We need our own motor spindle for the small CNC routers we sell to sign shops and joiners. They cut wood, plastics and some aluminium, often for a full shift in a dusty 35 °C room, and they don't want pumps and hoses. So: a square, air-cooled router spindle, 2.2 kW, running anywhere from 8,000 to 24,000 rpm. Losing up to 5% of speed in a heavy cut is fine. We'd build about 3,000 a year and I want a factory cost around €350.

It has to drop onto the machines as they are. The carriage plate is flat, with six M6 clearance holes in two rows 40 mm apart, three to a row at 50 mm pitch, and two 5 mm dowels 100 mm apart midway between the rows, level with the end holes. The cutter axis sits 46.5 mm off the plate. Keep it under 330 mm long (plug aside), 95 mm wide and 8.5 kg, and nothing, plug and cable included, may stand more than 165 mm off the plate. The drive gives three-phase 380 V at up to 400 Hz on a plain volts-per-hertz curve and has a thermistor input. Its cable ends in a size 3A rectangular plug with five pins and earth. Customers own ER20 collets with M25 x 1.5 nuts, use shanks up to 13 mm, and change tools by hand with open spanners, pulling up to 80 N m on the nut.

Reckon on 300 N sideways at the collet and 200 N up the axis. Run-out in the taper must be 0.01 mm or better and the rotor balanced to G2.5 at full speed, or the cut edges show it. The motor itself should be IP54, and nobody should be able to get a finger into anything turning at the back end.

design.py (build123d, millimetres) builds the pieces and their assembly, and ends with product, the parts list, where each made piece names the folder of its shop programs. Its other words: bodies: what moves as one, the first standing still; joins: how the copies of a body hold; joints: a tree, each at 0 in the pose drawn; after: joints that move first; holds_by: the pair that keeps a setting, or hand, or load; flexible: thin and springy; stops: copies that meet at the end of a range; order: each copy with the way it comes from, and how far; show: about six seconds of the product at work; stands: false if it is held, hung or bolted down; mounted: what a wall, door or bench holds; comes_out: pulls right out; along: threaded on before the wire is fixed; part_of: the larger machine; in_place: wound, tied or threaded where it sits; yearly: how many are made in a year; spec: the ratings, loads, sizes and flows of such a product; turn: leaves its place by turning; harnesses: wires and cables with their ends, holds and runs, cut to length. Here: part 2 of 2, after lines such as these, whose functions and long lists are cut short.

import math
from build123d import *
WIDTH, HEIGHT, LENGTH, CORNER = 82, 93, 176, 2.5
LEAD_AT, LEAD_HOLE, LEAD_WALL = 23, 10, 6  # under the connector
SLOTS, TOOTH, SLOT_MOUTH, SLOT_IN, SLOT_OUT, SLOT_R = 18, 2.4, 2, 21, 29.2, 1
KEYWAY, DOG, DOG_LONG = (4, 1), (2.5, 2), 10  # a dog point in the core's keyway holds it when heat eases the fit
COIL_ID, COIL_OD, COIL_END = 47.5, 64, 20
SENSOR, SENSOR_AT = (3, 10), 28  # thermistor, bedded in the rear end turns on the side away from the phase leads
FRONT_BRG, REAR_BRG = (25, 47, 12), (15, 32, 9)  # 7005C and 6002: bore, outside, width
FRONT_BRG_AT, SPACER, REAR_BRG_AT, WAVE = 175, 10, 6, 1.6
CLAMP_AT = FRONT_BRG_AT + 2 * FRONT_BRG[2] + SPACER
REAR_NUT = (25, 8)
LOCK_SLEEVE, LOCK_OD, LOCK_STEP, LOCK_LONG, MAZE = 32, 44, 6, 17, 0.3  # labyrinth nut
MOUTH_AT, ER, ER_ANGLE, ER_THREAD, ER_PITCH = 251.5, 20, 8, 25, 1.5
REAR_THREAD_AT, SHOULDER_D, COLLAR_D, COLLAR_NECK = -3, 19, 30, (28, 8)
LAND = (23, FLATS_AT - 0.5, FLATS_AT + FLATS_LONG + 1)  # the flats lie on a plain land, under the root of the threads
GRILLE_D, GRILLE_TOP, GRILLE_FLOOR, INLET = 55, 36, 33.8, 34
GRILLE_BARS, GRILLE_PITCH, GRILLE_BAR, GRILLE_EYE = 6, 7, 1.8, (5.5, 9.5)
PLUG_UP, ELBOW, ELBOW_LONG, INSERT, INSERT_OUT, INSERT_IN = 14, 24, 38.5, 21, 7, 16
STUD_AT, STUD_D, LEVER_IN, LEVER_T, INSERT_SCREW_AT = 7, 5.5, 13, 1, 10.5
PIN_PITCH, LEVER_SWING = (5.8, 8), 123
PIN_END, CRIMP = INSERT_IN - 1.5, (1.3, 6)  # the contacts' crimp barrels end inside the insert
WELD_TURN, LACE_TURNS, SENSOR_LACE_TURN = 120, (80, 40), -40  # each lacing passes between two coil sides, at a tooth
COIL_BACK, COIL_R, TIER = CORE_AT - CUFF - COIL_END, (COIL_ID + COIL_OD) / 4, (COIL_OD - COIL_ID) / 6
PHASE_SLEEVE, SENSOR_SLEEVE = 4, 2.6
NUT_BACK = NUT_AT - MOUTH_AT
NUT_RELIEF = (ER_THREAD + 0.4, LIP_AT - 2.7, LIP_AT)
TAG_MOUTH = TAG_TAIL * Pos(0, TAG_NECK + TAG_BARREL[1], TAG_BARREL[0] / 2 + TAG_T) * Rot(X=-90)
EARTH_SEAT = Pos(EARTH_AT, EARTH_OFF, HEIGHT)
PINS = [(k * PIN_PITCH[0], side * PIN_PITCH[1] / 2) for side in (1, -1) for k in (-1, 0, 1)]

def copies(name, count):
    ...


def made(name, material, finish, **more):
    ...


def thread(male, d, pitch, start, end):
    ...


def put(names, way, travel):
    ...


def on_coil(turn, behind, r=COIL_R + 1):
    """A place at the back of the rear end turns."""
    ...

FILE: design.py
def round_coil(turn, rise=0):
    return [-rise, math.cos(math.radians(turn)), math.sin(math.radians(turn))]


def by_hole(x, y, z):
    """A place from the top of the lead hole."""
    return [LEAD_AT + x, y, HEIGHT + z]


def in_elbow(x, y, z):
    """A place from the middle of the insert's back."""
    return [INSERT_IN + x, y, HEIGHT + PLUG_UP + z]


def lacing(turn, sleeve):
    """Glass cord round sleeve and end turns, varnished with them: it takes the pull off the welds and the thermistor."""
    return {"tie": "Winding-1", "at": on_coil(turn, sleeve / 2), "along": round_coil(turn), "after": "Thermistor-1"}


def riser(start, long, points, end):
    """A sleeved run from the end turns through pocket and grommet."""
    return {"via": [start, long, *(by_hole(*point) for point in points), end], "cover": SLEEVE, "dressed": True}


def service_loop(start, long, points):
    """One turn in the elbow, which lets the insert come 45 out to be wired."""
    return {"via": [start, long, *(in_elbow(*point) for point in [*points, (4, 0, 0)]), "insert"], "dressed": True}


AXIS, FRONT, REAR, UP, DOWN = HEIGHT / 2, [1, 0, 0], [-1, 0, 0], [0, 0, 1], [0, 0, -1]
HOUSING = "rectangular connector size 3A, angled bulkhead housing with lever, seal and gasket"
CONTACTS = "rectangular connector size 3A, male crimp insert 5 + PE, 400 V 16 A, four contacts for 0.75 mm2 and two for 0.14 to 0.37 mm2"
SEALING_SCREW = "sealing screw M3 x 5 with its washer, for size 3A inserts"
BEARING = {"bought": "angular contact bearing 7005, 25 x 47 x 12, 15 deg, P4, 2RZ non-contact seals, spindle grease for life, matched DB pair, light preload 38 N",
           "material": "bearing steel 100Cr6", "finish": "ground steel"}
REAR_BEARING = {**BEARING, "bought": "deep groove ball bearing 6002, 15 x 32 x 9, P5, 2RZ non-contact seals, spindle grease for life"}
LOCKED = [("Fan screw", 1, "Shaft-1"), ("Cap screw", 4, "Front seat-1"), ("Stator screw", 1, "Body-1"), ("Lock screw", 2, "Lock nut-1"),
          ("Front seat screw", 4, "Body-1"), ("Rear seat screw", 4, "Body-1"), ("Cover screw", 4, "Body-1")]
RINGS, TRIMS = ["Front balance ring-1", "Balance ring-1"], copies("Trim screw", 4)
POWER_WIRE, SENSOR_WIRE, SLEEVE = "0.75 mm2 PTFE 600 V", "AWG24 PTFE 600 V", "white silicone-glass sleeve"
PHASES, PIN_NAMES = {"U": "brown", "V": "black", "W": "grey"}, ["4", "PE", "5", "1", "2", "3"]
PAPERS = [[f"{tier} phase paper-{end}" for tier in ("Inner", "Outer")] for end in (1, 2)]

product = {
    "name": "Air-cooled square CNC router spindle, 2.2 kW, ER20",
    "yearly": 3000,
    "pieces": {
        **made("Body", "aluminium 6063-T6", "anodised aluminium"),
        **made("Stator core", "electrical steel M270-35A", "steel"),
        **made("Slot liner", "aramid paper", "white plastic"),
        **made("Slot wedge", "aramid paper", "white plastic"),
        **made("Inner phase paper", "aramid paper", "white plastic"),
        **made("Outer phase paper", "aramid paper", "white plastic"),
        **made("Winding", "copper winding", "copper"),
        **made("Shaft", "alloy steel 42CrMo4", "ground steel", threads=[thread(True, ER_THREAD, ER_PITCH, LAND[2], MOUTH_AT), thread(True, ER_THREAD, ER_PITCH, CLAMP_AT + 3, LAND[1]),
                                                                  thread(True, REAR_BRG[0], 1, REAR_THREAD_AT, REAR_BRG_AT - 2.5)]),
        **made("Rotor core", "electrical steel M270-35A", "steel"),
        **made("Rotor cage", "copper Cu-OF", "copper"),
        **made("Balance ring", "steel C45", "steel"),
        **made("Front balance ring", "steel C45", "steel"),
        **made("Front seat", "steel C45", "#6c6c6c phosphate"),
        **made("Front cap", "steel C45", "#6c6c6c phosphate"),
        **made("Inner spacer", "bearing steel 100Cr6", "ground steel"),
        **made("Outer spacer", "bearing steel 100Cr6", "ground steel"),
        **made("Lock nut", "alloy steel 42CrMo4", "blackened steel", threads=[thread(False, ER_THREAD, ER_PITCH, 0, LOCK_LONG)]),
        **made("Rear seat", "steel C45", "blackened steel"),
        **made("Fan", "PA6-GF30", "black plastic"),
        **made("Fan bush", "brass C360", "brass"),
        **made("Fan cover", "PA6-GF30", "#2b2b2c plastic"),
        "Collet": {"bought": "ER20 collet DIN 6499 B, 8 mm, run-out 0.008", "material": "spring steel", "finish": "ground steel", "grams": 42},
        "Collet nut": {"bought": "ER20 A clamping nut DIN 6499, M25 x 1.5, hardened, balanced for 24000 rpm", "material": "alloy steel 42CrMo4", "finish": "blackened steel", "grams": 57,
                       "threads": [thread(False, ER_THREAD, ER_PITCH, NUT_BACK, NUT_RELIEF[1])]},
        "Front outer ring": {**BEARING, "grams": 35},
        "Front inner ring": {**BEARING, "grams": 43},
        "Rear inner ring": {**REAR_BEARING, "grams": 14},
        "Rear outer ring": {**REAR_BEARING, "grams": 16},
        "Wave washer": {"bought": "wave spring washer for bearing 6201, 31.6 x 26.4 x 0.4, 50 N", "material": "spring steel", "finish": "bright steel", "grams": 0.7, "flexible": True},
        "Rear nut": {"bought": "precision lock nut M15 x 1, 25 x 8, radial screws", "material": "alloy steel 42CrMo4", "finish": "blackened steel", "grams": 19, "threads": [thread(False, REAR_BRG[0], 1, 0, REAR_NUT[1])]},
        "Lock screw": {"bought": "set screw with brass tip M4 x 8, socket 2", "material": "steel, 45H", "finish": "blackened steel", "grams": 0.5, "threads": [thread(True, 4, 0.7, 0.9, 8)]},
        "Stator screw": {"bought": "set screw with dog point ISO 4028 M4 x 10", "material": "steel, 45H", "finish": "blackened steel", "grams": 0.7, "threads": [thread(True, 4, 0.7, DOG[1], DOG_LONG)]},
        "Trim screw": {"bought": "ISO4026 M3x5"},  # drawn in opposite pairs; each rotor gets them where its unbalance asks
        "Seat seal": {"bought": "ORING 69x1.5", "material": "rubber NBR"},
        "Thermistor": {"bought": "PTC thermistor for windings DIN 44081, 150 C, sleeved, 3 x 10", "material": "ceramic in a PTFE sleeve", "finish": "white plastic", "grams": 0.2},
        "Front seat screw": {"bought": "ISO4762 M5x16"},
        "Cap screw": {"bought": "ISO4762 M4x12"},
        "Rear seat screw": {"bought": "ISO4762 M4x16"},
        "Cover screw": {"bought": "ISO4762 M4x12", "finish": "blackened steel"},
        "Fan screw": {"bought": "ISO4762 M4x12"},
        "Fan washer": {"bought": "heavy washer DIN 7349 M4, 4.3 x 12 x 1.6, 200 HV, zinc steel", "material": "steel", "finish": "zinc steel", "grams": 1.2},
        "Lead grommet": {"bought": "snap-in sleeve grommet for a 10 mm hole, 8 bore, 6 mm wall", "material": "silicone", "finish": "black rubber", "grams": 0.3},
        "Earth tag": {"bought": "uninsulated crimp ring terminal DIN 46234 M4, 0.5-1 mm2, barrel bent up 45 deg", "material": "copper, tinned", "finish": "tinned", "grams": 0.6},
        "Earth washer": {"bought": "spring lock washer M4, DIN 127 B, 4.1 x 7.6 x 0.9", "material": "zinc steel", "finish": "zinc steel", "grams": 0.2},
        "Earth screw": {"bought": "ISO7045 M4x8"},
        "Connector screw": {"bought": "ISO7045 M3x8"},
        "Connector elbow": {"bought": HOUSING, "material": "zinc", "finish": "#9ea4a6 paint", "grams": 45},
        "Connector lever": {"bought": HOUSING, "material": "steel", "finish": "zinc steel", "grams": 8},
        "Connector insert": {"bought": CONTACTS, "material": "PC V0", "finish": "#cfcdb0 plastic", "grams": 8,
                             "threads": [{"male": False, "d": 3, "pitch": 0.5, "from": [INSERT_SCREW_AT, 0, INSERT / 2], "to": [INSERT_SCREW_AT, 0, INSERT / 2 - 4.5]}]},
        "Connector pin": {"bought": CONTACTS, "material": "brass", "finish": "silver", "grams": 0.45},
        "Earth pin": {"bought": CONTACTS, "material": "brass", "finish": "silver", "grams": 0.5},
        "Connector seal": {"bought": HOUSING, "material": "rubber NBR", "finish": "black rubber", "grams": 0.6},
        "Connector gasket": {"bought": HOUSING, "material": "rubber NBR", "finish": "black rubber", "grams": 0.7},
        "Screw seal": {"bought": SEALING_SCREW, "material": "rubber NBR", "finish": "black rubber", "grams": 0.02},
        "Insert screw": {"bought": SEALING_SCREW, "material": "steel", "finish": "zinc steel", "grams": 0.6, "threads": [thread(True, 3, 0.5, 0, -5)]},
    },
    "bodies": {
        "frame": ["Body-1"],
        "rotor": ["Shaft-1", "Rotor core-1", "Rotor cage-1", *RINGS, *TRIMS, *copies("Front inner ring", 2), "Inner spacer-1", "Lock nut-1", *copies("Lock screw", 2),
                  "Rear inner ring-1", "Rear nut-1", "Fan-1", "Fan bush-1", "Fan washer-1", "Fan screw-1"],
        "nut": ["Collet nut-1", "Collet-1"],  # the lip carries the collet along, but in the cone it does not turn with the nut
        "lever": ["Connector lever-1"],
    },
    "joins": [
        ["Stator core-1", "Body-1", "press"], *[[name, "Shaft-1", "press"] for name in ["Rotor core-1", *RINGS]],  # shrunk on hot
        ["Rotor cage-1", "Rotor core-1", "overmould"], ["Fan-1", "Fan bush-1", "overmould"], ["Fan bush-1", "Shaft-1", "press"],  # the cage is brazed up in its core, which then holds it like a moulding
        ["Lead grommet-1", "Body-1", "snap"], ["Collet-1", "Collet nut-1", "snap"],
        *[[name, "Winding-1", "glue"] for name in ["Thermistor-1", *PAPERS[0], *PAPERS[1]]],  # laced in and varnished
        *[[name, other, "glue"] for screw, count, other in LOCKED for name in copies(screw, count)],  # medium-strength thread locker
        *[[name, RINGS[k // 2], "glue"] for k, name in enumerate(TRIMS)],  # likewise
        *[[name, other, "glue"] for name in copies("Slot liner", SLOTS) + copies("Slot wedge", SLOTS) for other in ("Stator core-1", "Winding-1")],  # varnish
    ],
    "joints": [
        {"name": "spindle", "type": "hinge", "on": "frame", "moves": "rotor", "at": [FRONT_BRG_AT, 0, AXIS], "axis": FRONT},
        # 0 grips a nominal shank; on one 1 mm thinner the collet springs shut and the nut runs three turns further
        {"name": "collet nut", "type": "screw", "on": "rotor", "moves": "nut", "at": [MOUTH_AT, 0, AXIS], "axis": FRONT, "pitch": ER_PITCH, "range": [0, 360 * -NUT_BACK / ER_PITCH], "comes_out": True, "holds_by": ["Collet nut-1", "Shaft-1"]},
        # The lever closes on a plug's pegs on its way; with no plug it swings down to the cover.
        {"name": "latch", "type": "hinge", "on": "frame", "moves": "lever", "at": [STUD_AT, 0, HEIGHT + PLUG_UP], "axis": [0, -1, 0], "range": [0, LEVER_SWING], "holds_by": ["Connector lever-1", "Connector elbow-1"]},
    ],
    "stops": [{"joint": "collet nut", "at": 0, "between": ["Collet-1", "Shaft-1"]}, {"joint": "latch", "at": 0, "between": ["Connector lever-1", "Connector elbow-1"]},
              {"joint": "latch", "at": LEVER_SWING, "between": ["Connector lever-1", "Fan cover-1"]}],
    "harnesses": [{  # three phases, the thermistor and earth; the cable to the drive is the machine's, and fuses and the trip are in the drive
        "name": "Motor leads", "after": "Lead grommet-1",
        "ends": {
            "winding": {"on": "Winding-1", "by": "weld", "at": on_coil(WELD_TURN, -1, COIL_R), "out": round_coil(WELD_TURN, 0.8), "after": "Thermistor-1",
                        "pins": {phase: on_coil(WELD_TURN, -1, COIL_R + k * TIER) for k, phase in enumerate(PHASES, -1)}},  # each sleeved and bedded in its own tier
            "thermistor": {"on": "Thermistor-1", "by": "lead", "at": [SENSOR_AT, COIL_OD / 2 + 0.8, AXIS], "out": REAR, "row": UP, "pitch": 1.1},
            "earth": {"on": "Earth screw-1", "drawn": "Earth tag-1", "by": "ring M4", "at": [*(EARTH_SEAT * TAG_MOUTH).position], "out": [*Plane(TAG_MOUTH).z_dir], "after": "Earth screw-1"},
            "insert": {"on": "Connector insert-1", "drawn": "Connector insert-1", "by": "heavy-duty 6", "at": in_elbow(0, 0, 0), "out": FRONT, "amps": 16, "fitted_in_place": True,
                       "pins": {name: in_elbow(PIN_END - INSERT_IN, *pin) for name, pin in zip(PIN_NAMES, PINS)}},
        },
        "holds": {
            **{f"phase lacing {k}": lacing(turn, PHASE_SLEEVE) for k, turn in enumerate(LACE_TURNS, 1)},
            "sensor lacing": lacing(SENSOR_LACE_TURN, SENSOR_SLEEVE),
            "phase sleeve end": {"at": by_hole(0.5, -1.5, 2), "along": [0.1, 0.1, 1]},
            "sensor sleeve end": {"at": by_hole(-0.5, 2.2, 2), "along": [0, 0.1, 1]},
        },
        "runs": [
            ["winding", 21, "phase lacing 1"],
            {"via": ["phase lacing 1", 20.5, "phase lacing 2"], "cover": SLEEVE},
            riser("phase lacing 2", 36, [(-7.5, -9.5, -18.5), (-5.5, -4.5, -14.5), (-1, -1.5, -9)], "phase sleeve end"),
            service_loop("phase sleeve end", 54, [(15.5, 7, 0.5), (18.5, 3.5, 6.5), (18, -5.5, 5.5), (13, -7.5, 0.5)]),
            {"via": ["thermistor", 35, on_coil(-70, 1.5, COIL_OD / 2), "sensor lacing"], "cover": "twisted"},
            riser("sensor lacing", 35, [(-6.5, 11, -19), (-4.5, 5, -14), (-1.5, 2, -8)], "sensor sleeve end"),
            service_loop("sensor sleeve end", 54, [(12.5, 8.5, 5), (14.5, 7, 9), (17, -2, 9), (14.5, -5, 7)]),
            service_loop("earth", 69, [(19, 10, 4.5), (19, 6, 9), (19, -8, 9), (19, -9.5, -2), (17.5, -5, -5.5), (12.5, 0.5, -2)]),  # the last to come taut
        ],
        "wires": [
            *[[phase, f"winding.{phase}", f"insert.{pin}", f"{POWER_WIRE} {PHASES[phase]}", 4.6] for pin, phase in enumerate(PHASES, 1)],
            *[[f"PTC{lead}", f"thermistor.{lead}", f"insert.{pin}", f"{SENSOR_WIRE} white", 0.002] for lead, pin in ((1, 4), (2, 5))],
            ["PE", "earth.1", "insert.PE", f"{POWER_WIRE} green-yellow"],
        ],
    }],
    "order": [
        {"group": "stator", "steps": [
            {"put": ["Stator core-1"]},
            put(copies("Slot liner", SLOTS), FRONT, 110),
            {"put": ["Winding-1"], "in_place": "wound"},
            put(copies("Slot wedge", SLOTS), FRONT, 135), put(PAPERS[0], FRONT, 25), put(PAPERS[1], REAR, 25),
            {**put(["Thermistor-1"], [0, 1, 0], 10), "then": "weld and sleeve the star point and the three leads, lace all leads to the end turns, and varnish"}]},
        {"group": "rotor", "steps": [{"put": ["Rotor core-1"]}, put(["Rotor cage-1"], FRONT, 115)]},  # straight bars go into the raw stack, which is twisted before the end rings are brazed on; its bore is ground afterwards
        {"group": "cartridge", "steps": [
            {"put": ["Shaft-1"]},
            put(["Front balance ring-1"], REAR, 185), put(["@rotor"], REAR, 175),
            {**put(["Balance ring-1"], REAR, 70), "then": "grind the rotor's outside to size between the shaft's centres, true to the journals within 0.01"},
            put(TRIMS[:2], FRONT, 10),
            {**put(TRIMS[2:], REAR, 10), "then": "balance on the journals, with both lock nuts run on: shift the trim screws to G2.5 at 24000 rpm, 0.9 g mm a ring"},
            put(["Rear inner ring-1", "Rear outer ring-1"], REAR, 40), put(["Rear nut-1"], REAR, 30),
            put(["Front seat-1"], FRONT, 90),
            put(["Front inner ring-1", "Front outer ring-1"], FRONT, 80), put(["Inner spacer-1", "Outer spacer-1"], FRONT, 70),
            put(["Front inner ring-2", "Front outer ring-2"], FRONT, 60),
            put(["Front cap-1"], FRONT, 50), put(copies("Cap screw", 4), FRONT, 20), put(["Lock nut-1"], FRONT, 50),
            put(["Lock screw-1"], [0, 1, 0], 15), put(["Lock screw-2"], [0, -1, 0], 15), put(["Seat seal-1"], REAR, 200)]},
        {"group": "rear seat", "steps": [{"put": ["Rear seat-1"]}, put(["Seat seal-2"], FRONT, 15), put(["Wave washer-1"], FRONT, 15)]},
        {"group": "fan", "steps": [{"put": ["Fan bush-1"]}, put(["Fan-1"], REAR, 20)]},  # the fan is moulded over it
        {"group": "chuck", "steps": [
            {"put": ["Collet nut-1"]},
            {**put(["Collet-1"], REAR, 25), "turn": {"at": [MOUTH_AT + 2.5, -7, AXIS], "axis": UP, "angle": 13}}]},  # tilted over the lip
        {"put": ["Body-1"]},
        put(["@stator"], FRONT, 160), put(["Stator screw-1"], DOWN, 15),  # down to the shoulder of the hot body, the keyway over the screw's hole
        {**put(["Lead grommet-1"], UP, 15), "then": "from the open rear of the cooled body, push both sleeves up through pocket and grommet; trim the leads and crimp their contacts"},
        put(["@cartridge"], FRONT, 200), put(copies("Front seat screw", 4), FRONT, 25),
        put(["@rear seat"], REAR, 40), put(copies("Rear seat screw", 4), REAR, 20),
        put(["@fan"], REAR, 20), put(["Fan washer-1"], REAR, 15), put(["Fan screw-1"], REAR, 20),
        put(["Fan cover-1"], REAR, 40), put(copies("Cover screw", 4), REAR, 50),
        put(["Earth tag-1"], UP, 10), put(["Earth washer-1"], UP, 10), put(["Earth screw-1"], UP, 15),
        put(["Connector gasket-1", "Connector elbow-1", "Connector seal-1", "Connector lever-1"], UP, 20), put(copies("Connector screw", 2), UP, 30),  # over the six leads
        put(["Connector insert-1", *copies("Connector pin", 5), "Earth pin-1"], REAR, 30),  # wired outside the elbow's mouth; the slack is coiled in ahead of it
        put(["Screw seal-1", "Insert screw-1"], UP, 20),
        put(["@chuck"], FRONT, 30),
    ],
    "show": [
        {"move": {"collet nut": 1080}, "seconds": 1}, {"move": {"collet nut": 0}, "seconds": 1},
        {"move": {"latch": 60}, "seconds": 0.5}, {"move": {"latch": 0}, "seconds": 0.5},
        {"move": {"spindle": 2880}, "seconds": 3, "steady": True},
    ],
    "stands": False, "mounted": ["Body-1"], "part_of": "CNC router",
    "spec": {
        "volts": 380, "watts": 2200, "ip": 54, "grams": 7600, "size": [299, WIDTH, None],
        "mates": [["Shaft-1", "ER20 chuck"], ["Collet-1", "ER20 collet"], ["Collet nut-1", "ER20 nut"], ["Body-1", "M6"], ["Connector insert-1", "size 3A plug"],
                  ["Front seat-1", "housing seat 7005"], ["Rear seat-1", "housing seat 6002"], ["Shaft-1", "shaft seat 7005"], ["Shaft-1", "shaft seat 6002"]],
        "loads": [{"on": "Collet-1", "newtons": 300, "way": [0, 1, 0]}, {"on": "Collet-1", "newtons": 200, "way": REAR}, {"joint": "spindle", "newton_metres": 0.88},
                  {"joint": "collet nut", "newton_metres": 80}],
        "flows": [{"of": "air", "bar": 0.02, "in": [-GRILLE_FLOOR + 1, 0, AXIS + GRILLE_PITCH], "out": [LENGTH - 1, -30, AXIS + 40], "bore": 4}],
    },
}
